Subject: Gas-powered inspection robot for our plants

We run gas storage and compressor plants. Night rounds in frost get skipped, so we want unmanned patrols. Please design a wheeled inspection robot with cameras and a laser methane detector, fuelled with the methane we have on site. We need 20 a year.

It drives on rutted gravel and 12° ramps, reaches 1.5 m/s, and keeps every wheel on the ground with one of them on a 140 mm ledge. Objects 200 mm high must pass beneath it. It drives straight through 1.6 m gates and under pipe bridges at 2.4 m, turns round in a 10 m yard, and travels on a trailer with 2.6 m of deck. It may weigh 650 kg. Expect -20 to +35 °C, sun, rain and snow. It stays outside the zoned areas.

The instruments must see all round, 50° up and down, and over 1.5 m barriers. Allow for 5 kg more later. At the rear, our attachments bolt on with four M12 screws, 140 x 70 mm apart, and pull with 3.6 kN. The on-board supply is 48 V, 4 kW. We fill at 200 bar through an NGV1 P30 coupling, and want six hours between fills. The gas system follows ECE R110.

People walk there. It must show messages in 100 mm letters ahead, have a hand stop on every side, and halt within 1 m when someone steps out.

We can pay 70,000 euros each, and 20,000 euros once for all tooling. The builder should be a special-vehicle firm with the usual machining, sheet-metal, welding, plastics and paint shops, and regular suppliers of castings, forgings, mouldings, extrusions, gears, rubber and circuit boards.

---

I size everything at the full 650 kg, which is 1.6 kN on each wheel. On a 12° ramp the weight pulls back with 6,377 x sin 12° = 1,326 N. Gravel at 5% rolling resistance adds 312 N, so the wheels must push 1,638 N.

**Gas to four wheels**

An engine with shafts to all four wheels needs differentials, and joints wherever an axle steers or swings. I choose a series hybrid: a 4 kW methane generator set, a 48 V, 3 kWh battery, and an equal gear motor at each wheel. Climbing at 1.8 m/s takes 1,638 x 1.8 = 2.9 kW at the wheels. At 75% efficiency that is 3.9 kW, and the electronics draw another 0.34 kW. The battery covers the small excess.

The tyres are 7.50-20, with a radius of 455 mm. Each wheel needs 1,638 x 0.455 / 4 = 186 Nm on the ramp. A 1 kW motor with an 80:1 planetary gearbox gives 230 Nm rated and 410 Nm peak, and 3,000 rpm becomes 1.8 m/s. All four peaks together pull 4 x 410 / 0.455 = 3.6 kN, the attachment load.

Each wheel shaft runs in two 30208 taper roller bearings, 78 mm apart. A side slip of 1.1 kN at the ground makes 510 Nm, and the wheel's overhang adds 190 Nm, so the outer one carries up to 700 / 0.078 = 9 kN. It is rated at about 60 kN. Hub and gear motor have separate screws, so a motor comes off with its wheel in place.

**Ruts and turning**

Skid steering would save the steered axle. But wheelbase and track are nearly equal, so on the spot each wheel must push about as hard as it scrubs sideways: 0.7 x 1,594 / √2 = 790 N, or 360 Nm. That is far above the motor's 230 Nm rating, and it tears up gravel. So the front wheels steer.

The front axle is an 80 x 80 x 5 mm box beam that swings 8° either way on one central pin, against polyurethane pads. Over the 1,180 mm track one wheel can stand 164 mm higher. Springs at each wheel would do this too, with many more joints. With three times the static load the beam sees about 127 MPa in the middle, even if the boss welded in there carried nothing (3 x 1,594 N x 590 mm / 22,200 mm³). S235 yields at 235 MPa.

The lowest point, the screws under the kingpins, is 240 mm up. Tyres of 350 mm radius would leave 135 mm on the same axle, which fails.

A ball-screw ram pushes one steering arm, and a tie rod moves the other. Steering at a standstill needs about 2 x 0.7 x 1,594 N x 0.115 m = 257 Nm for both wheels. The ram's lever shrinks from 118 to 100 mm at full lock, where its 4 kN peak still gives 400 Nm. The ram's own end stops limit the inner wheel to 22° and the outer to 18°.

**Cylinder, engine and people**

Side by side, the 230 mm cylinder and the 344 mm wide engine skid need 574 mm, and the cage has 460 mm between its posts. I put them in line: the 22 litre cylinder lengthwise in front, then a sheet bulkhead, then the engine. The battery hangs under the deck and the control box stands over the cylinder, which keeps the robot 2,275 mm long.

Valve, regulator and every joint at 200 bar sit in a gas-tight welded box, vented through a stack over the roof. A methane sensor high in the body shuts off gas, ignition and drives.

The cylinder holds about 4.4 m³ of gas, or 44 kWh. At 20% efficiency that makes 8.8 kWh of current. Driving on the level draws 1.1 kW, so I expect eight hours.

A full battery refuses what the wheels feed back downhill, up to (1,326 - 312) x 1.8 = 1.8 kW. A 1.5 ohm resistor takes 57² / 1.5 = 2.2 kW at 57 V, though only for a short time. Once a descent brings the voltage to 57 V, the computer therefore slows the robot to 0.3 m/s until its inertial unit shows level ground. Even without rolling resistance the wheels then feed back only 1,326 x 0.3 x 75% = 0.3 kW. The electronics use most of it, and the resistor, of the 500 W class, takes the rest.

Stop buttons stand on the nose, both flanks and the hatch. They act through a two-channel safety relay, as do two radars at each end. Four LED modules make a 640 x 320 mm sign with 4 mm pitch, so a 100 mm letter gets 25 rows.

**The head**

The instruments stand on the roof in three sealed stainless barrels, with the tilt axis at 1,837 mm. At 1,717 mm the side barrels would pass only about 7 mm over the roof at full tilt, and 4 mm over its screws, and could crush a hand lying there. The taller case leaves 124 mm over the screws, enough for an arm. The yoke's top plate still sweeps past the case's upper edges at 5 mm and can crush fingers, so it needs a guard. Pan and tilt use the same drive: a frameless motor with a 100:1 hollow strain-wave reducer. A worm drive is cheaper but has play, and leads outside it would wind up. Here they pass through the spindles' 16 mm bores, and a slip ring serves the pan axis.

At 60° of tilt the top barrel, about 10 kg at 189 mm, needs 16 Nm. The extra 5 kg bolts on beside it, on either wing of the 480 mm wide base plate. With its centre 70 mm over the wing it needs 9 Nm, and the wings themselves 1 Nm. Three times its weight bends the 5 mm plate with 147 N x 58 mm / 783 mm³ = 11 MPa. The drive gives 0.55 x 100 x 0.7 = 38 Nm.

**Frame and covers at 20 a year**

The tooling limit decides the processes. Castings and injection moulds for a two-metre body would pass 20,000 euros at once. The frame and its inner cage are therefore sawn box tube and laser-cut plate in S235, welded, with shafts and pins turned from bar. This asks for straight cuts and flat parts.

The two side shells and the roof are vacuum formed from ASA sheet, one mould each, which asks for open shapes with round edges. They carry only light fittings, such as lamps and stop buttons. Small stays are printed in nylon, and the brow is milled from a block.

ASA grows about 0.078 mm per metre and kelvin more than steel. Over 1.6 m and 45 K a shell moves 5.6 mm toward the face, so I leave 7 mm behind a lip seal. Elastic beads 4 mm thick bond the shells to their brackets, and the front stays slide in slotted grommets.

**Building and reaching it**

The welded frame is coated first. Deck, gas system, switchgear, engine and battery follow, then control box and looms, rear hubs, front axle, face, roof, head, wheels, shells and hatch. Gas joints are leak-tested while still open to view. Looms run through grommets along the frame, with slack loops at the steered motors. Seen from ahead, the left door opens on filler and gas handwheel, the right one on fuses and contactors. With the hatch off, a whole shell comes off after three bolts, two knobs and the plug of its stop button.

**Against the brief**

- 12° ramp: met, 186 of 230 Nm. Speed: met, 1.8 m/s.
- 140 mm ledge: met, 164 mm. Clearance: met, 240 mm.
- 1.6 m gate, driving straight: met, 1.38 m. At full lock the tyres span about 1.65 m.
- 2.4 m bridges: met, 2.09 m level and 2.20 m at the worst tilt.
- 10 m yard: met, about 8.4 m. Trailer: met, 2.275 m.
- 650 kg: estimated at 555 to 590 kg, to be weighed.
- Weather: to be tested.
- View: missed in part. The head turns all round and tilts ±60° at 1.8 m, high enough to see over 1.5 m barriers, but the roof blocks steep views down, for the side barrels from about 11° when they look back. Fixed cameras at nose and hatch cover some of that ground. More instruments must look down past the roof's edges on every side; their number, weight and price have to be worked out. Extra 5 kg: met, 26 of 38 Nm, on either wing of the base plate. The head's switch has no free port, so an instrument with a lead needs a larger one.
- Attachments: the M12 pattern is met. At 3.6 kN the plate sees 88 MPa; the welds are to be load-tested. Rolling on gravel takes 0.3 kN of the wheels' peak, which leaves 3.3 kN for towing. Please tell us whether you need the full 3.6 kN on the move, as that takes stronger gear motors.
- 48 V, 4 kW: met. NGV1 P30 filling at 200 bar: met.
- ECE R110: approval to be tested. Six hours: to be tested.
- Letters and hand stops: met.
- Halt within 1 m: about 0.7 m expected on the level (0.2 s, then 5 m/s²) and 0.9 m down a 12° ramp, to be tested. Missed on packed snow: at about 2 m/s² it takes 1.2 m, and down a ramp it may not stop at all. A lower speed and tyre chains for snow have to be worked out.
- Price and tooling: not costed. Stock tube, three forming moulds and repeated drive units serve them.

Some weak spots remain. With a battery that is full, or too cold to charge, the robot goes down ramps at only 0.3 m/s. If that is too slow for your rounds, it needs a resistor that bears 1.8 kW for a whole descent. The wheels have no springs, so knocks reach the frame, and the fatigue of its welds must be calculated before release.

The model that follows doesn't have the added view down, the yoke's guard or a safe halt on snow yet. We can't release it to you until all three are solved.

design.py (build123d, millimetres) builds the pieces and their assembly, and ends with product, the parts list, where each made piece names the folder of its shop programs. Its other words: bodies: what moves as one, the first standing still; joins: how the copies of a body hold; joints: a tree, each at 0 in the pose drawn; stops: copies that meet at the end of a range; loops: pins that close a linkage; couples: gears, screws, belts and cables; rolls: how it runs on the floor; cables: drawn only; order: each copy with the way it comes from, and how far; show: about six seconds of the product at work; along: threaded on before the wire is fixed; yearly: how many are made in a year; spec: the ratings, loads, sizes and flows of such a product; drives: what moves each axis; tools: tool points with their payload; unit: two parts of one bought reducer or screw. Part 1 of 7:

FILE: design.py
"""Gas-powered inspection robot: four driven wheels, a steered swing axle, an LED face and a pan-tilt head with three barrels."""
from functools import cache
from math import acos, asin, cos, degrees, pi, radians, sin, sqrt, tan

from build123d import *


# ---------------------------------------------------------------- wheels
WHEELBASE, TRACK = 1160, 1180
TYRE_R, TYRE_W, CARCASS_R, LUGS = 455, 200, 430, 21
LUG_KNEE, LUG_GROOVE, LUG_GROOVE_TURN = (41, 6), 6, 40
FRONT_Y, REAR_Y, AXLE_Z = -WHEELBASE / 2, WHEELBASE / 2, TYRE_R
BEAD_R, RIM_W, RIM_LIP_R, WELL_R, RIM_T = 256.4, 140, 276, 234, 3.5  # rim 5.50F x 20
DISC_T, WHEEL_PCD, WHEEL_BOLTS, WHEEL_PILOT = 5, 139.7, 5, 80  # wheel flange 5 x 139.7

# ---------------------------------------------------------------- hubs: z runs outward from the hub plate's face
PLATE_T, GUSSET_T = 12, 6
HUB_X, HUB_PLATE_W, HUB_PLATE_H = 420, 200, 170
HUB_PILOT, HUB_PCD, HUB_FLANGE_D, HUB_FLANGE_T, HUB_D, HUB_L = 90, 134, 156, 16, 96, 150
WHEEL_FACE, WHEEL_FLANGE_T = TRACK / 2 - HUB_X, 14
CUP_FIT, CONE_FIT, CONE_PLAY, BALL_FIT = 0.04, 0.02, 0.02, 0.01  # cups and outer cones are pressed, inner cones slide; shafts in ball bearings are k5
TAPER_BORE, TAPER_OD, TAPER_W = 40, 80, 19.75  # bearing 30208
INNER_TAPER, OUTER_TAPER, CONE_SETBACK = 42.25, 120.25, 1.75
SEAL_BORE, SEAL_OD, SEAL_W, SEAL_FIT = 50, 80, 8, 0.2  # shaft seal DIN 3760
SHAFT_THREAD, SHAFT_PITCH, SHAFT_RELIEF_D, RUN_OUT_D = (30, 44), 1.5, 39.5, 31
SPLINE = dict(module=1.25, teeth=26, pressure_angle=20, shift=0.8, backlash=0.15)  # flanks of the involute spline JIS D 2001, 35 x 26 x 1.25; its roots are deeper
SPLINE_TIP_D, SPLINE_HUB_DS, SPLINE_ZS, SPLINE_LEAD_IN, OUTPUT_D = 34.75, (32.5, 35.4), (-12, 18), 1.5, 50
HUB_DOWEL_D, HUB_DOWEL_L, HUB_DOWEL_TURN, HUB_DOWEL_PLAY, DOWEL_FIT = 8, 28, 67.5, 0.2, 0.02
GEARBOX_D, GEARBOX_END, MOTOR_W, MOTOR_END, BRAKE_END, ENCODER_END = 115, -157, 80, -277, -310, -332
WHEEL_RATIO, MOTOR_SOCKETS = 80, (-238, -260)

# ---------------------------------------------------------------- front axle
BEAM, BEAM_WALL, BEAM_L, BEAM_CAP_T, BOSS_PLAY, VENT_D, NIPPLE_HOLE = 80, 5, 1090, 3, 0.2, 6, 18
KINGPIN_X, PIN_D, PIN_PLAY, PIN_FLANGE_D, PIN_FLANGE_T, PIN_PCD = 500, 40, 0.05, 84, 10, 64
BOSS_D, BOSS_L, BUSH_D, BUSH_L, BUSH_LIP_D, BUSH_LIP, BUSH_FIT = 60, 93, 46, 30, 54, 3, 0.06
PIN_FLOAT, PIN_CAP_T, PIN_CAP_PCD = 1, 10, 22  # the axle beam rests on the caps of its kingpins
FOOT_Z = AXLE_Z - HUB_PLATE_H / 2 - PLATE_T
BEAM_Z = FOOT_Z - PIN_FLOAT - BUSH_LIP - BOSS_L / 2
KINGPIN_L = PLATE_T + BOSS_L + 2 * BUSH_LIP + PIN_FLOAT
GUSSET_Y, TIE_EYE, RAM_EYE, RAM_FOOT_X = 84, (-88, 205), (-20, 118), -110
TIE_D, TIE_WALL, TIE_EYE_W, TIE_NECK, RAM_EYE_W, RAM_D, RAM_BODY = 18, 4, 20, 36, 30, 56, 410
# the ram's nut meets its case at both ends of the stroke: there the inner wheel of a turn stands at 22 degrees and the outer at 18
RAM_ENDS, RAM_ROD_L, RAM_NUT_D, RAM_NUT_L, RAM_NUT_PLAY = (-42.5, 37.5), 330, 36, 30, 0.2
TIE_PIN, RAM_PIN, EYE_PLAY, TIE_WASHER_T, TIE_BALL_D = 12, 20, 0.2, 3, 22.2
RAM_THREAD, RAM_THREAD_L, RAM_PIN_HEAD = 16, 22, (30, 14, 10)  # shoulder screw ISO 7379; of its head: diameter, height and key
TIE_X, TIE_Y, TIE_Z = KINGPIN_X + TIE_EYE[0], FRONT_Y + TIE_EYE[1], FOOT_Z - TIE_WASHER_T - TIE_EYE_W / 2
RAM_X, RAM_Y, RAM_Z = KINGPIN_X + RAM_EYE[0], FRONT_Y + RAM_EYE[1], FOOT_Z - RAM_EYE_W / 2
SWING, TOWER, TOWER_Z = 8, 100, 385
BUFFER_X, BUFFER_L, BUFFER_W, BUFFER_H, BUFFER_PLATE_T, BUFFER_STUD_Y, BUFFER_STUD_L = 90, 80, 60, 8, 15, 18, 27
SWING_PIN_L, PIVOT_W = TOWER + 2 * PLATE_T, TOWER + 20

# ---------------------------------------------------------------- frame and cage
RAIL_X, RAIL_W, RAIL_H, RAIL_WALL, RAIL_Z, FRAME_FRONT, FRAME_REAR = 250, 40, 60, 3, 570, -1130, 900
RAIL_TOP, RAIL_OUT, SPAN = RAIL_Z + RAIL_H, RAIL_X + RAIL_W / 2, 2 * RAIL_X - RAIL_W
SLEEVE_D, SLEEVE_HOLE = 14, 14.2  # crush sleeves where bolts cross a tube
CROSS_YS, CROSS_BOLT_X, TRAY_SCREW_X = (FRAME_FRONT + RAIL_W / 2, -200, 370, 790), 150, 190
CAGE_W, CAGE_H, CAGE_WALL, CAGE_TOP, SHELF_TOP = 40, 30, 2, 1340, 1000
POST_YS = (FRAME_FRONT + CAGE_H / 2, FRONT_Y, CROSS_YS[1], FRAME_REAR - CAGE_H / 2)
POST_SIDE_ZS, POST_REAR_ZS = (700, 940, 1260), (760, 1040, 1260)
BULKHEAD_Y, BULKHEAD_T, BULKHEAD_GAP = 335, 2, 10
BULKHEAD_POST_Y = BULKHEAD_Y - CAGE_H / 2
BRIDGE_Y, BRIDGE_T, MAST_X, ROOF_BAR_Y, HEAD_PLATE_T = 85, 8, 110, 480, 6
IMPLEMENT_T, IMPLEMENT_W, IMPLEMENT_HOLES, IMPLEMENT_TOP = 15, 220, (140, 70), RAIL_TOP - 3
DECK_T, DECK_W = 3, SPAN - 4
DECK_TOP = RAIL_TOP + DECK_T

# ---------------------------------------------------------------- body
EDGE_R, RIM_INSET, SKIN_SHEET, SHELL_T, ROOF_T = 125, 9, 5, 4.2, 4.1
FLANK_X, FLANK_Y, FLANK_Z, FLANK_R, FLANK_TAPER = 453, -1080, 780, 2500, 1.2
BODY_BOTTOM, BODY_TOP, SEAM_X, SEAM_GAP = 492, 1480, 266, 5
SEAM_LAPS, SEAM_LIP_T, SEAM_SQUEEZE = (7, 14), 4, 1.1  # the seam's seal laps under the roof and under the shell
NOSE_GAP, TAIL_GAP = 7, 3.5  # in 45 K a shell grows 5.6 toward the face and 2.1 toward the hatch
LIP_W, LIP_T, LIP_SQUEEZE, GLUE_LINE, HATCH_SEAL_DROP = 20, 3, 0.5, 0.05, 8  # lip seals bridge both gaps
SHELL_OUT, SHELL_UP = 55, 430  # a shell comes off outward, then upward
# a shell's front half stands on three pegs, each with its place, its wall, and how far back its foot lies
PEGS = {"chin": ((-1152, 635), 3, 30), "temple": ((-1072, 1215), 3, 0), "arch": ((-730, 1050), 2, 0)}
PEG_D, PEG_BARB_D, PEG_SLIDE, PEG_RUBBER, PEG_FLANGE, STAY_DS, STAY_FOOT_D, STAY_WALL = 14, 18, 14, 4, 3, (24, 40), 64, 3
DOOR_YS, DOOR_ZS, DOOR_R, DOOR_GAP = (-70, 290), (730, 1240), 40, 3
DOOR_T, DOOR_FRAME_T, DOOR_LAP, DOOR_LEDGE, DOOR_SEAL_T, DOOR_SEAL, DOOR_SCREW_RISE = 3, 4, 22, 28, 2, 1.35, 155
FACE_R, NOSE_Y, FACE_Z, FACE_TOP = 1693, -1231, 880, 1458
CREASE, CHIN = (-1208, 661), (-1097, BODY_BOTTOM)
TAIL_Y, TAIL_ZS, TAIL_LEAN, TAIL_TUCK = 960, (700, 1150), 17, 12
ARCH_R, ARCH_Z, NOTCH_W, NOTCH_TOP = 500, 530, 220, 552
ROOF_Z, ROOF_FRONT, POD_TOP, POD_DRAFT, POD_EDGE_R, POD_BLEND = 1434, -1128, 1553, 7, 18, 8
POD_BASE = ROOF_Z - 14
POD_PLAN = ((221, -1250), (221, -1050, 150), (254, -930, 150), (254, 560, 300), (190, 720, 60))
PANEL_T, GLASS_T, BORDER, HATCH_T, HOUSE_T, BRACKET_T = 3, 4, 22, 2, 2, 2.5
BOND = 4  # elastic beads between plastic and aluminium shear by a third at most in 45 K of heat or frost
FACE_SIDE = ((375, FACE_Z + 1), (346, 1188), (305, 1395))
FACE_CORNER_X, STRIP_L, STRIP_H, STRIP_T, STRIP_Z = 230, 636, 46, 2, 928
TRANSOM_Z, TRANSOM_H, GLASS_GAP = 1293, 12, 1.5
RADAR, RADAR_SCREW_X, RADAR_GROMMET, RADAR_WINDOW = (100, 56, 30), 38, (20, 16), (96, 40)  # two look through the face's strip, two from the hatch
RADAR_X, RADAR_BAR_Y, REAR_RADAR_X, REAR_RADAR_Z = 205, -1196, 250, 880
LED_W, LED_H, LED_T, LED_Y, LED_Z, LED_LEAN, LED_SCREWS = 320, 160, 15, -1199, 1125, 8.4, [(x, y) for x in (-140, 140) for y in (-60, 60)]
CAMERA_X, CAMERA_Z, CAMERA_BAR_Y, CAMERA_HOLE, CAMERA_SCREWS = 204, 1356, -1135, 41, ((-22, 22), (22, -22))
STOP_AT_Z, STOP_RING_D, STOP_WELL_D, STOP_WELL, STOP_FLOOR, STOP_KNOB_D = 765, 148, 108, 26, 5, 88
STOP_RING_T, STOP_RING_RS = 5, (3, 1.5)
PANEL_HOLE, SMALL_BUTTON_X, SMALL_BUTTON_ZS, SMALL_BUTTON_L = 22.3, 298, (759, 725), 20  # stop switch hole IEC 60947-5-1
SIDE_STOP_Y, SIDE_STOP_Z, SIDE_RING_D, SIDE_RING_WEB = -500, 1097, 76, 1.5
BROW_ZS, BROW_YS, BROW_RIM, BROW_FLOOR, BROW_SEAM_L = (1460, POD_TOP), (-1165, -1203), 9, -1146, 10
LAMP_X, LAMP_Z, WORK_LAMP, LIGHT_BAR = 141, 1503, (72, 56), (146, 54)
LAMP_DEPTH, LAMP_GAP, LAMP_SCREW_X, LAMP_LEAD_D, BROW_SCREW_AT, BROW_BRACKET_W = 50, 3, 22, 10, (89, 18), 376
SINK_FINS, SINK_PITCH, SINK_FIN_T, SINK_H, SINK_DEPTH, SINK_BASE = 8, 11, 2, 60, 40, 5
BRACKET_YS, BRACKET_Z, SILL_YS, SILL_BOLT_YS = (-88, 724), 1315, (-60, 810), (0, 430, 720)
HOUSE_SCREW_YS, HOUSE_GROMMET, LINER_X = (-960, -300), (-650, 800), 422
FAN, FAN_T, FAN_X, FAN_Z, FAN_PITCH, GUARD_WIRE, GUARD_PITCH = 200, 51, 110, 1280, 170, 1.6, 9
VISOR_W, VISOR_L, VISOR_Z, VISOR_FALL, HATCH_BRACKET_W, HATCH_BRACKET_ZS = 440, 90, 1400, 10, 30, (1275, 1235, 1200)
REAR_STOP_Z, REAR_CAMERA_Z = 1010, 1100
CRANK_Z, FILTER_AT = 788, (-140, 950)
DUCTS = {"cowl": (160, (0, 810, CRANK_Z)), "filter": (50, (FILTER_AT[0], 715, FILTER_AT[1]))}  # diameter, and the engine's inlet to which it leads outside air
DUCT_WALL, DUCT_SEAL_W, DUCT_SEAL_T, DUCT_SQUEEZE, GRILLE_SLOT, GRILLE_WEB = 2, 20, 15, 4, 9, 3

# ---------------------------------------------------------------- power plant and electrics
TANK_R, TANK_YS, TANK_Z, TANK_NECK, CRADLE_H, CRADLE_T = 115, (-760, -10), 773, 25, 60, 20
STRAP_T, STRAP_GAP, STRAP_FOOT_H = 18, 15, 30  # the feet stand clear of the cradle, so the nuts draw the strap down on the cylinder
LINING_T, LINING, CRADLE_LINING_ARC = 6, 5.2, 94  # solid rubber, free and squeezed by 3 kN on each bolt
FILLER_Y, FILLER_Z, FILLER_THREAD, FILLER_SHANK, FILLER_PLATE_H, FILLER_PLATE_T = 15, 832, 20, 30, 60, 6
STEM_Y, STEM_W, STEM_L, HANDWHEEL_D, HANDWHEEL_L, STEM_SCREW_AT = 58, 7, 15, 50, 220, 9
VALVE_Y, VALVE_W, REGULATOR_X, GAS_PIPE_D, GAS_PIPE_WALL, GAS_PIPE_R, GAS_PIPE_TOP = 45, 40, -140, 6, 1, 18, 860
BOX_T, BOX_LIP, BOX_SEAL_T, BOX_SEAL = 2, 22, 3, 2  # welded boxes: sheet, rim, and the lid's foam free and squeezed
# valve, regulator and all joints at 200 bar lie in a gas-tight box that vents over the roof, as ECE R110 asks
GAS_BOX, GAS_BOX_X, DOME_GAP, DOME_HOLE, DOME_SEAL_D, DOME_SEAL_T = (300, 155, 245), -55, 6.5, 76, 100, 10
GAS_BOX_Y, GAS_FLOOR = TANK_YS[1] - TANK_NECK + DOME_GAP + GAS_BOX[1] / 2, DECK_TOP + BOX_T
HOSE_D, HOSE_GROMMET_D, HOSE_Z, VALVE_LEAD_D, VALVE_GROMMET_D = 14, 20, GAS_FLOOR + 35, 5, 10
STACK_AT, STACK_D, STACK_WALL, STACK_TOP, STACK_PORT_D, STACK_GROMMET_D = (65, 20), 40, 2, 1610, 16, 48
RELIEF_D, RELIEF_WALL, RELIEF_R, RELIEF_TOP, FERRULE_L = 12, 1.5, 30, 1635, 12
MOUNT_H, SKID_T, EXHAUST_FLANGE_W, EXHAUST_FLANGE_T, EXHAUST_GASKET_D, EXHAUST_GASKET_T = 30, 6, 70, 8, 34, 2
EXHAUST_AT, EXHAUST_D, EXHAUST_WALL, EXHAUST_R, EXHAUST_RUN, EXHAUST_END, EXHAUST_BOLT_X = (150, 730, 950), 28, 1.5, 56, 130, 490, 26
EXHAUST_Y, BELLOWS_ZS, BELLOWS_D, BELLOWS_PITCH, CUFF_L = EXHAUST_AT[1] + EXHAUST_RUN, (710, 838), 38, 8, 10
ARRESTER_D, ARRESTER_L, LAGGING_T, EXHAUST_STAY_W, EXHAUST_STAY_T, EXHAUST_STAY_SCREW_X = 50, 80, 8, 56, 8, 18
TRAY_W, TRAY_L, TRAY_Z, TRAY_T, BATTERY, BATTERY_SCREWS = 440, 490, 400, 3, (330, 420, 135), (140, 180)
TRAY_Y = (CROSS_YS[1] + CROSS_YS[2]) / 2
BOX_W, BOX_L, BOX_H, BOX_SCREW_X = 360, 440, 120, 110
BOX_Y = (POST_YS[1] + POST_YS[2]) / 2
BOX_GROMMET_X, BOX_GROMMET_Z, GROMMET_D, GROMMET_BORE, ENTRY_PCD, ENTRY_D = 100, 84, 40, 32, 20, 6.2
BOARD_W, BOARD_L, BOARD_T, BOARD_HOLE_D, BOARD_AT, BOARD_LIFT = 160, 130, 1.6, 3.2, (-85, -117), 8
BOARD_HOLES = [(x, y) for x in (-75, 0, 75) for y in (-60, 60)]
COOLER_L, COOLER_H, COOLER_FINS, COOLER_PITCH, COOLER_FAN, COOLER_FAN_T, COOLER_FAN_X = 280, 30, 34, 10, 120, 25, 75  # under the control box; 0.1 K/W keep its 95 W some 10 K over the bay's air
# units: place, and half the spacing of their two screws; those on the deck have feet and are screwed on from above
SWITCHGEAR_X, FOOT_T = 172, 3
DECK_UNITS = {"front controller": ((0, -930), 108), "rear controller": ((0, 235), 108), "brake resistor": ((0, -1055), 176),
              **{name: ((SWITCHGEAR_X, y), 44) for name, y in (("drive converter", -295), ("minus bar", -158), ("plus bar", -103), ("second contactor", -5), ("resistor", 48), ("first contactor", 100),
                                                                 ("precharge relay", 150), ("fuse", 215))}}
GAS_UNITS = {"regulator": ((REGULATOR_X, VALVE_Y), 53)}
# the gas box is screwed at its corners, through the deck, to two bearers that run on under the contactors
BEARER_YS = [DECK_UNITS[name][0][1] for name in ("second contactor", "first contactor")]
BEARER_SCREW_XS, BEARER_RELIEF_D = [GAS_BOX_X + side * 130 for side in (1, -1)], 12
GAS_BOX_SCREWS = [(x, y) for y in BEARER_YS for x in BEARER_SCREW_XS]
BOX_UNITS = {"computer": ((-80, 80), 70), "24 V converter": ((90, -110), 60), "5 V converter": ((100, 10), 40), "router": ((100, 115), 40), "safety relay": ((-120, -25), 40),
             "radio stop": ((-10, -25), 30)}
# width, length, height, and the sockets in their front and rear rows
CONTROLLER, CONTACTOR, BUS_BAR = (200, 140, 45, 7, 2), (72, 50, 60, 3, 3), (72, 50, 25, 3, 3)
UNIT_SIZES = {"front controller": CONTROLLER, "rear controller": CONTROLLER, "first contactor": CONTACTOR, "second contactor": CONTACTOR, "minus bar": BUS_BAR, "plus bar": BUS_BAR,
              "drive converter": (72, 150, 45, 3, 3), "resistor": (72, 40, 26, 2, 0), "fuse": (72, 80, 45, 3, 3), "computer": (160, 130, 48, 4, 4), "24 V converter": (140, 100, 36, 2, 5),
              "5 V converter": (100, 70, 30, 2, 2), "router": (110, 80, 30, 4, 5), "safety relay": (100, 45, 40, 2, 0), "radio stop": (80, 45, 30, 1, 1), "precharge relay": (72, 42, 30, 2, 1),
              "brake resistor": (335, 60, 30, 0, 1)}
SOCKET_D, SOCKET_H, SOCKET_FLOOR, SOCKET_PITCH, SOCKET_EDGE = 16, 8, 5, 22, 12
CHARGER_Z, CHARGER_SOCKET_XS = 910, (40, 20, -20, -40)
MOTOR_LOOM_Z, MOTOR_LOOM_IN, REAR_LOOM = 750, 40, (-190, 1130)
ANTENNA_Y, ANTENNA_W = 200, 36
BOARD_PLUGS = {"left stop": (-60, -55), "front stop": (-45, -55), "right stop": (-30, -55), "buttons": (-15, -55), "front enable": (14, -55), "front radar": (28, -55), "lamps": (45, -53), "supply": (61, -53),
               "isolator": (-62, 55), "first contactor": (-48, 55), "second contactor": (-32, 55), "rear enable": (-15, 55), "ignition": (12, 55), "valve": (27, 55), "precharge": (42, 55), "fans": (60, 53),
               "rear stop": (-66, 12), "gas alarm": (-47, 12), "radio stop": (-26, 12), "rear radar": (-6, 12), "box fans": (71, 14),
               "safety relay": (-52, -22), "relay inputs": (-14, -22), "computer": (26, -2)}
DECK_GROMMETS = ((SWITCHGEAR_X, 312), (180, -400), (171, REAR_Y), (-171, REAR_Y))
BULKHEAD_GROMMETS = [(side * x, z) for x, z in ((DECK_GROMMETS[2][0] - MOTOR_LOOM_IN, MOTOR_LOOM_Z), (sum(CHARGER_SOCKET_XS[:2]) / 2, CHARGER_Z)) for side in (1, -1)] + [FILTER_AT, REAR_LOOM]

# ---------------------------------------------------------------- head: z runs outward from a neck's flange
HEAD_Y, TILT_Z = -825, 1837  # an arm fits between the roof and the tilted barrels
HEAD_PLATE_Z, HEAD_BAR_Y = POD_TOP - ROOF_T, 100
NECK_D, NECK_L, NECK_FLANGE_D, NECK_FLANGE_T, NECK_PCD, NECK_SPIGOT, NECK_BORE = 92, 60, 124.8, 8, 106, 4, 72
DRUM_D, DRUM_WALL = 129, 2
BALL_Z, BALL_W, BALL_FLOAT = 34, 16, 1.5  # bearing 6010; its outer ring slides in an H7 seat, so the idle spindle suits the yoke's width
SPINDLE_Z, SPINDLE_END, SPINDLE_PCD, SPINDLE_SCREWS, SPINDLE_PILOT, SPINDLE_BORE = 4, 64, 36, 8, 26, 16
SPINDLE_DOWEL_D, SPINDLE_DOWEL_L, SPINDLE_DOWEL_IN, SPINDLE_DOWEL_PCD = 4, 12, 8, 42
DIAMOND_D, DIAMOND_LAND, DIAMOND_FLANK = 3.98, 0.8, 30  # head of a diamond pin; in its reamed hole it gives 0.1 either way along the radius
REDUCER_D, REDUCER_PCD, REDUCER_SCREWS, REDUCER_END, REDUCER_PILOT, REDUCER_SPIGOT, HEAD_RATIO = 90, 82, 8, -34, 67, 3, 100  # strain wave size 20
STATOR_D, STATOR_ZS, CAN_D, CAN_END, CAN_END_T, CAN_PCD, TAIL_PILOT = 64, (-72, -52), 72, -89, 10, 52, 34
STATOR_BORE, WINDING_DS, WINDING_LS = 40, (42, 57), (5, 2)  # end windings, rear and front; the phase leads leave the rear one
ROTOR_SHAFT_D, ROTOR_SEAT_D, ROTOR_TOP, ROTOR_FLAT = 25, 28, -16, 11.5
ROTOR_BALL_D, ROTOR_BALL_W, ROTOR_BALL_ZS, DISC_GAP = 37, 7, (-49, -87), 0.5  # two bearings 6805
WAVE_DS, WAVE_T, WAVES, WAVE_FREE, WAVE_FITTED = (31.6, 36.6), 0.6, 4, 2.2, 1.5  # its 150 N keep the rotor on the rear bearing's shoulder against the reducer's 80 N of peak thrust
HEAD_BRAKE_END, HEAD_ENCODER_END, ROTOR_BORE, CAN_LEAD_D, CABLE_TUBE_D, CABLE_TUBE_WALL = -107, -117, 18, 6, 14, 1
BRAKE_UNIT, ENCODER_UNIT = (HEAD_BRAKE_END, CAN_END, 44), (HEAD_ENCODER_END, HEAD_BRAKE_END, 38)  # both ends, and the disc's diameter
CASE_W, CASE_WALL, CASE_R, CASE_TOP, CASE_PLATE_T, GASKET_T, GASKET_SET, CAP_SCREW_Y = 148, 10, 16, 1903, 8, 1.5, 1.2, 50  # narrow enough for the vise
CASE_FACING = 2  # milled off both side walls, so that the tilt necks stand in line
CASE_SEAT_X, CASE_ROOM = CASE_W / 2 - CASE_FACING, CASE_W - 2 * CASE_WALL
CASE_FLOOR = HEAD_PLATE_Z + SPINDLE_END
RECESS_W, RECESS_ZS, RECESS_DEPTH = 108, (1778, 1896), 1.5
ACCESS_W, ACCESS_H, ACCESS_Z, ACCESS_RIM, ACCESS_T = 84, 210, 1745, 15, 3  # the leads are plugged through the case's back
SWITCH_W, SWITCH_L, SWITCH_H, SWITCH_Y, SWITCH_SCREW_X, SWITCH_PITCH, MICRO_PLUG_D = 80, 34, 20, 45, 46, 15, 8
RATING_W, RATING_PLATES = 76, {"rating": (44, 1825), "name": (28, 1870)}  # height, and the height of its middle
RATING_RIVETS, RIVET_D, RIVET_L = (34, 18), 2, 4
YOKE_T, YOKE_TOP, YOKE_YS, YOKE_LIP, YOKE_LEG, SHELF_X = 4, 113, (-125, 80), 30, 60, 250
YOKE_X = CASE_SEAT_X + SPINDLE_END
LEAD_HOLE, GLAND_THREAD, GLAND_BORE = 20, 16, 10  # a plug passes the open glands, and the sleeves beside another lead
BRACE_W, BRACE_T, BRACE_AT, BRACE_SCREW_PITCH = 30, 10, (-97, 97), 16
BASE_W, BASE_T, BASE_YS, WING_XS, WING_YS = 480, 5, (-128, 60), (160, 220), (-94, 26)
BARREL_PLATE_W, BARREL_PLATE_L, BARREL_PLATE_Z, BARREL_PLATE_T = 50, 64, -70, 1
SIDE_BARREL_X, SADDLE_Y, SADDLE_T, SADDLE_SCREW_X, HOOD_SCREW_DROP = 206, 45, 10, 28, 35
# a barrel: radius, length, window, reach ahead of the tilt axis, height of its axis over the yoke, lens of its instrument, tail of its hood
SIDE_BARREL = dict(r=54, length=295, window=62, reach=150, rise=66, lens=54, tail=10)
TOP_BARREL = dict(r=60, length=430, window=76, reach=220, rise=76, lens=72, tail=40)
BARREL_WALL, BEZEL_T, BEZEL_STEP, END_RING_L, COVER_T, WINDOW_T, BARREL_SCREWS = 2, 14, 3, 20, 6, 6, 8
GROOVE_W, GROOVE_DEPTH, GLAND_RISE = 2.7, 1.5, 17  # O-ring groove for a 2 mm cord
WINDOW_Z, COLLAR_ZS, RING_LEAD_IN = 0.2 - BEZEL_T, (-30, -18), 4  # only the O-ring presses on the window
HOOD_T, HOOD_CHAMFER, HOOD_SKIRT, HOOD_PEAK, HOOD_SLOT, HOOD_SLOT_AT = 1.5, 20, 43, 35, (22, 18), (23, -116)
SLED_T, SLED_W, SLED_L, SLED_DROP, SENSOR_SCREWS = 8, 25, 250, 22, (170, 230)
SLED_SCREWS = [(x, -SLED_DROP - SLED_T / 2) for x in (-7, 7)]

PITCH = {3: 0.5, 4: 0.7, 5: 0.8, 6: 1, 8: 1.25, 10: 1.5, 12: 1.75, 16: 2}
RIVET_NUT = {5: (7, 12), 6: (9, 14), 8: (11, 16)}  # hole and length; the countersunk head is 2 wider
CLEAR = {3: 3.4, 4: 4.5, 5: 5.5, 6: 6.6, 8: 9, 10: 11, 12: 13.5}
SUNK_HEAD, SUNK_D = 2.24, 18.4  # ISO 10642: head over thread, and the countersink for M8
EDGE_BREAK = 0.5  # radius on the cut edges that a hand meets
UP, DOWN = (Align.CENTER, Align.CENTER, Align.MIN), (Align.CENTER, Align.CENTER, Align.MAX)
CUT, KEEP, SIDES = Mode.SUBTRACT, Mode.INTERSECT, (1, -1)
X, Y, Z = Vector(1, 0, 0), Vector(0, 1, 0), Vector(0, 0, 1)


# ================================================================ sketches and features
def on(point, way, x_dir=None):
    """A place at point whose z axis points that way."""
    return Plane(origin=point, z_dir=way, x_dir=x_dir).location


def around(d, count, z=0, start=0):
    """Points evenly spaced on a circle."""
    return [(d / 2 * cos(radians(start + 360 * k / count)), d / 2 * sin(radians(start + 360 * k / count)), z) for k in range(count)]


def corners(x, y, z=0):
    return [(i * x, j * y, z) for i in SIDES for j in SIDES]


def from_below(points, z):
    return [on((p[0], p[1], z), -Z) for p in points]


def outline(*points):
    """A face from its corners: (x, y), or (x, y, radius) for a round one."""
    with BuildSketch() as face:
        Polygon(*[p[:2] for p in points], align=None)
        for x, y, radius in [p for p in points if len(p) > 2]:
            fillet(face.vertices().sort_by_distance((x, y, 0))[0], radius)
    return face.sketch


def symmetric(*half):
    return outline(*half, *[(-p[0], *p[1:]) for p in reversed(half)])


def section(*points):
    """Half section of a turned piece from its corners: (radius, z), or (radius, z, chamfer)."""
    line = []
    for before, p, after in zip(points[-1:] + points[:-1], points, points[1:] + points[:1]):
        here = Vector(p[:2])
        line += [here + (Vector(q[:2]) - here).normalized() * p[2] for q in (before, after)] if len(p) > 2 else [here]
    return Plane.XZ * outline(*[(v.X, v.Y) for v in line])


def beside(points, gap):
    """The line that runs gap to the left of a line of corners."""
    ways = [(Vector(b) - Vector(a)).normalized() for a, b in zip(points, points[1:])]
    lefts = [Vector(-w.Y, w.X) for w in (ways[0], *ways, ways[-1])]
    moved = [Vector(p) + (a + b) * (gap / (1 + a.dot(b))) for p, a, b in zip(points, lefts, lefts[1:])]
    return [(v.X, v.Y) for v in moved]


def bent(points, t, radius):
    """Section of a bent sheet: the metal lies left of the corners; radius is the inside one."""
    other, near, far = beside(points, t), [], []
    for a, b, c, mate in zip(points, points[1:], points[2:], other[1:]):
        turns_left = (Vector(b) - Vector(a)).cross(Vector(c) - Vector(b)).Z > 0
        near.append((*b, radius + t * turns_left))
        far.append((*mate, radius + t * (not turns_left)))
    return outline(points[0], *near, points[-1], other[-1], *far[::-1], other[0])


def holes(d, depth, places):
    """Holes that go down from each place."""
    with Locations(*places):
        Cylinder(d / 2, depth, align=DOWN, mode=CUT)


def tapped(d, depth, places):
    """Blind threads, with the tap drill three pitches deeper."""
    holes(d, depth, places)
    holes(tap_drill(d), depth + 3 * PITCH[d], places)


def rivet_seats(d, wall, places):
    """Countersunk holes through one wall of a tube, for blind rivet nuts."""
    hole = RIVET_NUT[d][0]
    with Locations(*places):
        Cylinder(hole / 2, wall + 1, align=DOWN, mode=CUT)
        Cone(hole / 2, hole / 2 + 1, 1, align=DOWN, mode=CUT)


def break_edges(sheet, t, bores=True):
    """Rounds the cut edges on both sides of a sheet that is t thick, with or without those of its round holes."""
    across = lambda edge: edge.geom_type != GeomType.CIRCLE and abs(edge.length - t) < 0.1
    cuts = [face for face in sheet.faces() if any(map(across, face.edges())) and (bores or len(face.edges()) > 3)]
    fillet([edge for face in cuts for edge in face.outer_wire().edges() if not across(edge)], EDGE_BREAK)


def tap_drill(d):
    return {8: 6.8, 12: 10.2}.get(d, d - PITCH[d])


def box_tube(w, h, wall, radius=None):
    """Section of cold-formed tube, EN 10219."""
    radius = radius or 2 * wall
    with BuildSketch() as face:
        RectangleRounded(w, h, radius)
        RectangleRounded(w - 2 * wall, h - 2 * wall, radius - wall, mode=CUT)
    return face.sketch


@cache
def make_ring(outer, bore, z0, z1):
    with BuildPart() as ring:
        revolve(section((bore / 2, z0), (outer / 2, z0), (outer / 2, z1), (bore / 2, z1)), Axis.Z)
    return ring.part


# ================================================================ fasteners
@cache
def make_cap_screw(d, length):
    head, key = {3: (5.5, 2.5), 4: (7, 3), 5: (8.5, 4), 6: (10, 5), 8: (13, 6), 10: (16, 8)}[d]
    with BuildPart() as screw:
        revolve(section((0, -length), (d / 2, -length, d / 10), (d / 2, 0), (head / 2, 0), (head / 2, d, d / 10), (0, d)), Axis.Z)
        with BuildSketch(Plane.XY.offset(d)):
            RegularPolygon(key / 2, 6, major_radius=False)
        extrude(amount=-0.55 * d, mode=CUT)
    return screw.part


@cache
def make_button_screw(d, length):
    head, key, high = {4: (7.6, 2.5, 2.2), 5: (9.5, 3, 2.75), 6: (10.5, 4, 3.3)}[d]
    with BuildPart() as screw:
        revolve(section((0, -length), (d / 2, -length, d / 10), (d / 2, 0), (head / 2, 0), (head / 2, 0.15 * high), (0.42 * head, 0.55 * high), (0.62 * key, high), (0, high)), Axis.Z)
        with BuildSketch(Plane.XY.offset(high)):
            RegularPolygon(key / 2, 6, major_radius=False)
        extrude(amount=-0.6 * high, mode=CUT)
    return screw.part


@cache
def make_bolt(d, length):
    flats, high = {6: (10, 4), 8: (13, 5.3), 12: (18, 7.5)}[d]
    with BuildPart() as bolt:
        with BuildSketch():
            RegularPolygon(flats / 2, 6, major_radius=False)
        extrude(amount=high)
        revolve(section((0, -length), (d / 2, -length, 0.6), (d / 2, 0), (0, 0)), Axis.Z)
    return bolt.part


@cache
def make_sunk_screw(d, length):
    with BuildPart() as screw:
        revolve(section((0, -length), (d / 2, -length, d / 10), (d / 2, (1 - SUNK_HEAD) * d / 2), (SUNK_HEAD * d / 2, 0), (0, 0)), Axis.Z)
        with BuildSketch():
            RegularPolygon(0.3125 * d, 6, major_radius=False)
        extrude(amount=-0.375 * d, mode=CUT)
    return screw.part


@cache
def make_set_screw(d, length):
    with BuildPart() as screw:
        revolve(section((0, -length), (d / 2, -length, 0.12 * d), (d / 2, 0), (0, 0)), Axis.Z)
        with BuildSketch():
            RegularPolygon(d / 4, 6, major_radius=False)
        extrude(amount=-0.7 * d, mode=CUT)
    return screw.part


@cache
def make_dowel(d, length):
    with BuildPart() as dowel:
        revolve(section((0, 0), (d / 2, 0, d / 10), (d / 2, length, d / 10), (0, length)), Axis.Z)
    return dowel.part


@cache
def make_nut(d, flats, high, collar=0):
    with BuildPart() as nut:
        with BuildSketch():
            RegularPolygon(flats / 2, 6, major_radius=False)
        extrude(amount=high)
        if collar:
            Cylinder(0.44 * flats, high + collar, align=UP)
        Hole(d / 2)
    return nut.part


@cache
def make_rivet_nut(d):
    hole, length = RIVET_NUT[d]
    r = hole / 2 + 0.02
    with BuildPart() as nut:
        revolve(section((d / 2, -length), (r, -length, 0.5), (r, -0.98), (hole / 2 + 1, 0), (d / 2, 0)), Axis.Z)
    return nut.part


def make_shoulder_screw(d, grip):
    """The shoulder seats on z = 0."""
    thread, length, (head, high, key) = RAM_THREAD, RAM_THREAD_L, RAM_PIN_HEAD
    with BuildPart() as screw:
        revolve(section((0, -length), (thread / 2, -length, 1), (thread / 2, 0), (d / 2 - 0.02, 0), (d / 2 - 0.02, grip), (head / 2, grip), (head / 2, grip + high, 1), (0, grip + high)), Axis.Z)
        with BuildSketch(Plane.XY.offset(grip + high)):
            RegularPolygon(key / 2, 6, major_radius=False)
        extrude(amount=-0.6 * high, mode=CUT)
    return screw.part


@cache
def make_grommet(wall, d=GROMMET_D, bore=GROMMET_BORE):
    with BuildPart() as grommet:
        lip, r = d / 2 + 1.5, d / 2
        revolve(section((bore / 2, -2), (r, -2), (lip, 0), (r, 0), (r, wall), (lip + 2, wall), (lip + 2, wall + 2.5, 1), (bore / 2, wall + 2.5)), Axis.Z)
    return grommet.part


ENTRY_PLACES = [*around(ENTRY_PCD, 6), (0, 0, 0)]


def make_cable_entry():
    with BuildPart() as entry:
        add(make_grommet(BOX_T, bore=0))
        with Locations(*ENTRY_PLACES):  # the membranes that close on the leads are drawn as holes
            Hole(ENTRY_D / 2)
    return entry.part


def make_gland():
    r, bore = GLAND_THREAD / 2, GLAND_BORE / 2
    with BuildPart() as gland:
        revolve(section((bore, -8), (r, -8), (r, 3.5), (7.6, 3.5), (7.6, 5.5), (10.6, 5.5), (10.6, 19), (7.6, 25), (bore, 25)), Axis.Z)
        with BuildSketch():
            RegularPolygon(9.5, 6, major_radius=False)
            Circle(bore, mode=CUT)
        extrude(amount=3.5)
    return gland.part


def make_breather():
    r = GLAND_THREAD / 2
    with BuildPart() as vent:
        revolve(section((2, -8), (r, -8), (r, 3.5), (9, 3.5), (9, 8, 1.5), (0, 8), (0, 5), (2, 5)), Axis.Z)
        with BuildSketch():
            RegularPolygon(9.5, 6, major_radius=False)
            Circle(2, mode=CUT)
        extrude(amount=3.5)
    return vent.part


def make_o_ring(bore):
    with BuildPart() as ring:
        Torus(bore / 2 + 1, 1)
    return ring.part


def make_inner_ring(bore, outer, width):
    """Of a ball bearing; its balls are drawn as one bead"""
    with BuildPart() as ring:
        add(make_ring((bore + outer) / 2, bore, 0, width))
        with Locations((0, 0, width / 2)):
            Torus((bore + outer) / 4, width / 4)
    return ring.part


def make_outer_ring(bore, outer, width):
    with BuildPart() as ring:
        add(make_ring(outer, (bore + outer) / 2 + 0.06, 0, width))
        with Locations((0, 0, width / 2)):
            Torus((bore + outer) / 4, width / 4 + 0.03, mode=CUT)
    return ring.part


def make_shaft_seal():
    with BuildPart() as seal:
        r, lip = (SEAL_OD + SEAL_FIT) / 2, SEAL_BORE / 2
        revolve(section((r, 0, 0.5), (r, SEAL_W), (lip + 1, SEAL_W), (lip, 3), (lip, 2), (lip + 3, 1), (lip + 3, SEAL_W - 2), (r - 2, SEAL_W - 2), (r - 2, 0)), Axis.Z)
    return seal.part


# ================================================================ wheels and hubs
def make_tyre():
    half = TYRE_W / 2
    lug = [(-12, -52), (4, -66), (18, -54), (48, -2), (half + 5, 34), (half + 5, 62), (34, 14)]
    turns = [180 * k / LUGS + 2 for k in range(2 * LUGS)]
    with BuildPart() as tyre:
        for k, turn in enumerate(turns):
            with BuildSketch(Plane.XY.rotated((turn, 0, 0)).offset(CARCASS_R - 70), mode=Mode.PRIVATE) as bar:
                add(outline(*[(-x, y) for x, y in lug[::-1]]) if k % 2 else outline(*lug))
            extrude(bar.sketch, 110, clean=False)
        revolve(symmetric((half, 378), (half - 10, TYRE_R - 5), (30, TYRE_R)), Axis.X, mode=KEEP)
        with Locations(*[Rot(turn, 0, 0) * Pos((-1) ** k * LUG_KNEE[0], LUG_KNEE[1], TYRE_R) * Rot(0, 0, (-1) ** k * LUG_GROOVE_TURN) for k, turn in enumerate(turns)]):
            Box(LUG_GROOVE, 40, 2 * LUG_GROOVE, mode=CUT)  # a groove across each lug's knee
        for wall, mode in ((0, Mode.ADD), (11, CUT)):
            foot, bead = RIM_W / 2 - wall, BEAD_R - wall
            with BuildSketch():
                with BuildLine():
                    Polyline((-foot, RIM_LIP_R + 2), (-foot, bead), (foot, bead), (foot, RIM_LIP_R + 2))
                    for side in SIDES:
                        ThreePointArc((side * foot, RIM_LIP_R + 2), (side * (half - 2 - wall), 345), (side * (half - 17 - wall), CARCASS_R - 18 - wall))
                    ThreePointArc((17 + wall - half, CARCASS_R - 18 - wall), (0, CARCASS_R - wall), (half - 17 - wall, CARCASS_R - 18 - wall))
                make_face()
            revolve(axis=Axis.X, mode=mode)
    return tyre.part


def make_rim():
    half = [(RIM_LIP_R, RIM_W / 2), (BEAD_R, RIM_W / 2), (BEAD_R, 44), (WELL_R, 28)]
    with BuildPart() as rim:
        revolve(Plane.XZ * outline(*(line := half + [(r, -z) for r, z in half[::-1]]), *beside(line, -RIM_T)[::-1]), Axis.Z)
        for side in SIDES:
            with Locations((0, 0, side * (RIM_W / 2 + 4))):
                Torus(RIM_LIP_R - 2, 3.9)
        with BuildSketch():
            Circle(WELL_R - 1)
            Circle(WHEEL_PILOT / 2 + 0.2, mode=CUT)
            with PolarLocations(WHEEL_PCD / 2, WHEEL_BOLTS):
                Circle(CLEAR[12] / 2, mode=CUT)
            with PolarLocations(165, WHEEL_BOLTS, 180 / WHEEL_BOLTS):  # hand holes
                SlotOverall(110, 50, rotation=90, mode=CUT)
        extrude(amount=DISC_T)
        with Locations(on((0, WELL_R + 9, 36), (0, -1, 1.4))):  # valve
            Cylinder(5, 38, align=UP)
    return rim.part


def hub_dowel(z):
    return around(HUB_PCD, 1, z, HUB_DOWEL_TURN)


def make_hub_housing():
    seat, inner_top = (TAPER_OD - CUP_FIT) / 2, INNER_TAPER + TAPER_W
    with BuildPart() as housing:
        revolve(section((TAPER_OD / 2 + 0.5, -5, 0.5), (HUB_PILOT / 2 - 0.02, -5, 0.8), (HUB_PILOT / 2 - 0.02, 0), (HUB_FLANGE_D / 2, 0, 1), (HUB_FLANGE_D / 2, HUB_FLANGE_T, 1),
                        (HUB_D / 2, HUB_FLANGE_T, 4), (HUB_D / 2, HUB_L, 2), (seat, HUB_L, 1), (seat, OUTER_TAPER), (seat - 5, OUTER_TAPER, 0.5),
                        (seat - 5, inner_top, 0.5), (seat, inner_top), (seat, INNER_TAPER - 1), (TAPER_OD / 2 + 0.5, INNER_TAPER - 3)), Axis.Z)
        holes(10, HUB_FLANGE_T, around(HUB_PCD, 4, HUB_FLANGE_T, 45))
        holes(8, HUB_FLANGE_T, around(HUB_PCD, 4, HUB_FLANGE_T))
        holes(HUB_DOWEL_D + HUB_DOWEL_PLAY, HUB_FLANGE_T, hub_dowel(HUB_FLANGE_T))
    return housing.part


def spline_section(root_d, tip_d, module, teeth, pressure_angle, shift, backlash):
    """An involute spline between two diameters."""
    angle, pitch_d = radians(pressure_angle), module * teeth
    flank = []
    for d in (root_d, (root_d + tip_d) / 2, tip_d):
        roll = acos(pitch_d * cos(angle) / d)
        half = (module * (pi / 2 + 2 * shift * tan(angle)) - backlash) / pitch_d + tan(angle) - angle - tan(roll) + roll
        flank.append((d / 2, degrees(half)))
    with BuildSketch() as face:
        with BuildLine():
            for k in range(teeth):
                rising, falling, following = [[Vector(r, 0).rotate(Axis.Z, 360 * n / teeth + side * half) for r, half in flank] for n, side in ((k, -1), (k, 1), (k + 1, -1))]
                ThreePointArc(*rising)
                RadiusArc(rising[-1], falling[-1], -tip_d / 2)
                ThreePointArc(*falling[::-1])
                RadiusArc(falling[0], following[0], -root_d / 2)
        make_face()
    return face.sketch


SHAFT_RELIEF = (INNER_TAPER + TAPER_W, OUTER_TAPER)


def wheel_shaft_blank(tip_d=SPLINE_TIP_D):
    tight, sliding, tip = (TAPER_BORE + CONE_FIT) / 2, (TAPER_BORE - CONE_PLAY) / 2, tip_d / 2
    shoulder, back = OUTER_TAPER + TAPER_W, WHEEL_FACE - WHEEL_FLANGE_T
    with BuildPart() as shaft:
        revolve(section((0, SPLINE_ZS[0]), (tip, SPLINE_ZS[0], SPLINE_LEAD_IN), (tip, SHAFT_THREAD[0]), (sliding, SHAFT_THREAD[0], 1.2), (sliding, OUTER_TAPER - 2), (tight, OUTER_TAPER - 1),
                        (tight, shoulder), (SEAL_BORE / 2, shoulder, 1), (SEAL_BORE / 2, back, 3), (85, back, 1), (85, WHEEL_FACE, 1),
                        (WHEEL_PILOT / 2, WHEEL_FACE), (WHEEL_PILOT / 2, WHEEL_FACE + 9, 2), (0, WHEEL_FACE + 9)), Axis.Z)
    return shaft.part


def make_wheel_shaft():
    """The play of its greased spline takes up the offset between hub and gearbox."""
    teeth = spline_section(SPLINE["module"] * (SPLINE["teeth"] - 2.5 + 2 * SPLINE["shift"]), SPLINE_HUB_DS[1], **SPLINE)
    with BuildPart() as shaft:
        add(wheel_shaft_blank())
        add(make_ring(SEAL_BORE, RUN_OUT_D, SPLINE_ZS[1], SHAFT_THREAD[0]), mode=CUT)
        add(make_ring(SEAL_BORE, SHAFT_RELIEF_D, *SHAFT_RELIEF), mode=CUT)
        with BuildSketch(Plane.XY.offset(SPLINE_ZS[0])):
            Circle(TAPER_BORE / 2)
            add(teeth, mode=CUT)
        extrude(amount=SPLINE_ZS[1] - SPLINE_ZS[0], mode=CUT)
        holes(12, WHEEL_FLANGE_T, around(WHEEL_PCD, WHEEL_BOLTS, WHEEL_FACE))
    return shaft.part


def make_bearing_spacer():
    """The nut clamps both cones against it; it is faced to leave the bearings 0.05 of end play."""
    low, high, bore = SHAFT_RELIEF[0] - CONE_SETBACK, SHAFT_RELIEF[1] + CONE_SETBACK, TAPER_BORE / 2 + 0.1
    with BuildPart() as spacer:
        revolve(section((bore, low, 0.3), (24, low, 0.3), (24, high, 0.3), (bore, high, 0.3)), Axis.Z)
    return spacer.part

def make_bearing_cone():
    with BuildPart() as cone:
        revolve(section((TAPER_BORE / 2, CONE_SETBACK), (29, CONE_SETBACK), (34, TAPER_W - 3), (27, TAPER_W - 3), (27, TAPER_W), (TAPER_BORE / 2, TAPER_W, 1)), Axis.Z)
    return cone.part


def make_bearing_cup():
    with BuildPart() as cup:
        revolve(section((32, 0), (TAPER_OD / 2, 0, 1), (TAPER_OD / 2, 16), (33.8, 16), (32, 10.6)), Axis.Z)
    return cup.part


def make_lock_nut():
    with BuildPart() as nut:
        revolve(section((TAPER_BORE / 2, -9), (29, -9), (29, -2), (25, 0), (TAPER_BORE / 2, 0)), Axis.Z)
        with PolarLocations(29, 4):
            Box(5, 6, 20, mode=CUT)
    return nut.part


def make_gearbox():
    with BuildPart() as case:
        face, bore = -PLATE_T, OUTPUT_D / 2 + 0.03
        revolve(section((bore, face + 5), (HUB_PILOT / 2 - 0.02, face + 5, 0.8), (HUB_PILOT / 2 - 0.02, face), (HUB_FLANGE_D / 2, face), (HUB_FLANGE_D / 2, face - 12, 1),
                        (GEARBOX_D / 2, face - 12), (GEARBOX_D / 2, GEARBOX_END + 22, 2), (50, GEARBOX_END + 22), (50, GEARBOX_END), (12, GEARBOX_END),
                        (12, -130), (45, -130), (45, -40), (bore, -40)), Axis.Z)
        holes(CLEAR[10], 12, around(HUB_PCD, 4, face, 45))
        holes(HUB_DOWEL_D + HUB_DOWEL_PLAY, 12, hub_dowel(face))
    return case.part


def make_gearbox_shaft():
    mouth = SPLINE_ZS[1]
    with BuildPart() as shaft:
        revolve(section((0, mouth), (OUTPUT_D / 2, mouth, 1), (OUTPUT_D / 2, -40.1), (44, -40.1), (44, -129.9), (10, -129.9), (10, -70), (0, -70)), Axis.Z)
        extrude(Plane.XY.offset(mouth) * spline_section(*SPLINE_HUB_DS, **SPLINE | {"backlash": 0}), mouth - SPLINE_ZS[0] + 3, dir=-Z, mode=CUT)
    return shaft.part


def make_wheel_motor():
    with BuildPart() as motor:
        with BuildSketch(Plane.XY.offset(GEARBOX_END)):
            Rectangle(MOTOR_W, MOTOR_W)
            chamfer(vertices(), 10)
        extrude(amount=MOTOR_END - GEARBOX_END)
        with Locations(*[(0, MOTOR_W / 2 + 8, z) for z in MOTOR_SOCKETS]):  # power and signal sockets
            Box(24, 16, 20)
        with Locations((0, 0, (GEARBOX_END + MOTOR_END) / 2)):
            Cylinder(21, 90, mode=CUT)
        Hole(9.53, 400)
    return motor.part


def make_wheel_rotor():
    with BuildPart() as rotor:
        middle = (GEARBOX_END + MOTOR_END) / 2
        revolve(section((0, -71), (9.5, -71), (9.5, middle + 44.9), (20.5, middle + 44.9), (20.5, middle - 44.9), (9.5, middle - 44.9), (9.5, ENCODER_END + 8), (0, ENCODER_END + 8)), Axis.Z)
    return rotor.part


def make_wheel_brake():
    with BuildPart() as brake:
        add(make_ring(MOTOR_W - 2, 19.4, BRAKE_END, MOTOR_END))
        with Locations((0, MOTOR_W / 2 + 2, (BRAKE_END + MOTOR_END) / 2)):  # hand release
            Box(30, 10, 6)
    return brake.part


def make_wheel_encoder():
    with BuildPart() as encoder:
        revolve(section((0, ENCODER_END), (32, ENCODER_END, 4), (32, BRAKE_END), (9.7, BRAKE_END), (9.7, ENCODER_END + 6), (0, ENCODER_END + 6)), Axis.Z)
    return encoder.part


def make_hub_plate():
    with BuildPart() as plate:
        with BuildSketch():
            add(symmetric((HUB_PLATE_W / 2, -HUB_PLATE_H / 2), (HUB_PLATE_W / 2, HUB_PLATE_H / 2, 12)))
            Circle(HUB_PILOT / 2, mode=CUT)
            with Locations(*around(HUB_PCD, 4, 0, 45)):
                Circle(CLEAR[10] / 2, mode=CUT)
        extrude(amount=-PLATE_T)
        holes(HUB_DOWEL_D - DOWEL_FIT, PLATE_T, hub_dowel(0))
        with Locations(*from_below(around(HUB_PCD, 4), -PLATE_T)):
            CounterSinkHole(CLEAR[8] / 2, SUNK_D / 2, PLATE_T, 90)
    return plate.part


# ================================================================ front axle
def make_axle_beam():
    with BuildPart() as beam:
        extrude(Plane.YZ * box_tube(BEAM, BEAM, BEAM_WALL), BEAM_L / 2, both=True)
        holes(BOSS_D + BOSS_PLAY, BEAM, [(side * KINGPIN_X, 0, BEAM / 2) for side in SIDES] + [on((0, BEAM / 2, 0), Y)])
        holes(VENT_D, BEAM_WALL + 1, [on((side * KINGPIN_X / 2, 0, -BEAM / 2), -Z) for side in SIDES])  # drains
        holes(NIPPLE_HOLE, BEAM_WALL + 1, [on((side * KINGPIN_X, -BEAM / 2, 0), -Y) for side in SIDES] + [on((0, 0, -BEAM / 2), -Z)])
    return beam.part


def make_beam_cap():
    with BuildPart() as cap:
        with BuildSketch():
            RectangleRounded(BEAM - BEAM_WALL, BEAM - BEAM_WALL, 6)
        extrude(amount=BEAM_CAP_T)
    return cap.part


NIPPLE_SEAT = on((0, -BOSS_D / 2, 0), -Y)


def make_grease_nipple():
    with BuildPart() as nipple:
        revolve(section((0, -5.5), (3, -5.5, 0.5), (3, 3), (2.4, 5.5), (3.25, 7.5), (2.2, 10.5), (0, 10.5)), Axis.Z)
        with BuildSketch():
            RegularPolygon(3.5, 6, major_radius=False)
        extrude(amount=3)
    return nipple.part


def make_axle_boss():
    with BuildPart() as boss:
        revolve(section((BUSH_D / 2, -BOSS_L / 2, 0.8), (BOSS_D / 2, -BOSS_L / 2, 0.5), (BOSS_D / 2, BOSS_L / 2, 0.5), (BUSH_D / 2, BOSS_L / 2, 0.8)), Axis.Z)
        holes(6, BOSS_D / 2, [NIPPLE_SEAT])
    return boss.part


def make_bush():
    with BuildPart() as bush:
        r, bore = (BUSH_D + BUSH_FIT) / 2, (PIN_D + BUSH_FIT) / 2  # pressing closes the bore to the pin's size
        revolve(section((bore, -BUSH_L, 0.5), (r, -BUSH_L, 0.6), (r, 0), (BUSH_LIP_D / 2, 0), (BUSH_LIP_D / 2, BUSH_LIP, 0.3), (bore, BUSH_LIP, 0.8)), Axis.Z)
    return bush.part


def flanged_pin(length):
    with BuildPart() as pin:
        r = (PIN_D - PIN_PLAY) / 2
        revolve(section((0, -length), (r, -length, 1), (r, 0), (PIN_FLANGE_D / 2, 0, 0.5), (PIN_FLANGE_D / 2, PIN_FLANGE_T, 1), (0, PIN_FLANGE_T)), Axis.Z)
        holes(CLEAR[8], PIN_FLANGE_T, around(PIN_PCD, 4, PIN_FLANGE_T, 45))
    return pin.part


PIN_CAP_SCREWS = around(PIN_CAP_PCD, 3, 0, 60)


def make_kingpin():
    with BuildPart() as pin:
        add(flanged_pin(KINGPIN_L))
        tapped(8, 18, from_below(PIN_CAP_SCREWS, -KINGPIN_L))
    return pin.part


def make_swing_pin():
    return flanged_pin(SWING_PIN_L)


def make_kingpin_cap():
    with BuildPart() as cap:
        revolve(section((0, -PIN_CAP_T), (BUSH_LIP_D / 2, -PIN_CAP_T, 1), (BUSH_LIP_D / 2, 0, 0.5), (0, 0)), Axis.Z)
        holes(CLEAR[8], PIN_CAP_T, PIN_CAP_SCREWS)
    return cap.part


def pin_seat():
    """Bore and four threads for a flanged pin, in the sketch that is open."""
    Circle(PIN_D / 2, mode=CUT)
    with Locations(*around(PIN_PCD, 4, 0, 45)):
        Circle(4, mode=CUT)


def make_knuckle_foot(brushed=True):
    inner, half = HUB_X - KINGPIN_X - PLATE_T - 8, HUB_PLATE_W / 2 + 6
    with BuildPart() as foot:
        with BuildSketch():
            add(outline((inner, -half, 6), (20, -half, 15), (48, -40, 40), (48, 40, 40), (4, RAM_EYE[1] + 16, 25), (TIE_EYE[0] + 6, TIE_EYE[1] + 30, 16),
                        (TIE_EYE[0] - 26, TIE_EYE[1] + 12, 16), (inner, half + 30, 60)))
            pin_seat()
            for eye, d in ((TIE_EYE, TIE_PIN + EYE_PLAY), (RAM_EYE, RAM_THREAD)):
                with Locations(eye):
                    Circle(d / 2, mode=CUT)
        extrude(amount=PLATE_T / 2, both=True)
        if brushed:
            break_edges(foot, PLATE_T, bores=False)
    return foot.part


def make_knuckle_gusset():
    with BuildPart() as gusset:
        extrude(outline((12, 0), (92, 0), (92, 10), (12, 130), (0, 130), (0, 12)), GUSSET_T / 2, both=True)
    return gusset.part


def make_ram_lug():
    reach = RAM_EYE[1] - BEAM / 2
    with BuildPart() as lug:
        with BuildSketch():
            add(symmetric((40, -reach), (26, 26, 22)))
            Circle(RAM_THREAD / 2, mode=CUT)
        extrude(amount=-PLATE_T)
    return lug.part


TIE_L = 2 * (TIE_X - TIE_NECK)


def make_tie_rod():
    with BuildPart() as rod:
        add(make_ring(TIE_D, TIE_D - 2 * TIE_WALL, -TIE_L / 2, TIE_L / 2))
        tapped(12, 26, [on((0, 0, side * TIE_L / 2), Z * side) for side in SIDES])
    return rod.part


def make_rod_end():
    with BuildPart() as end:
        Cylinder(17, 12)
        with Locations(on((-14, 0, 0), -X)):
            Cylinder(6, 40, align=UP)
        Sphere(TIE_BALL_D / 2 + 0.03, mode=CUT)
    return end.part
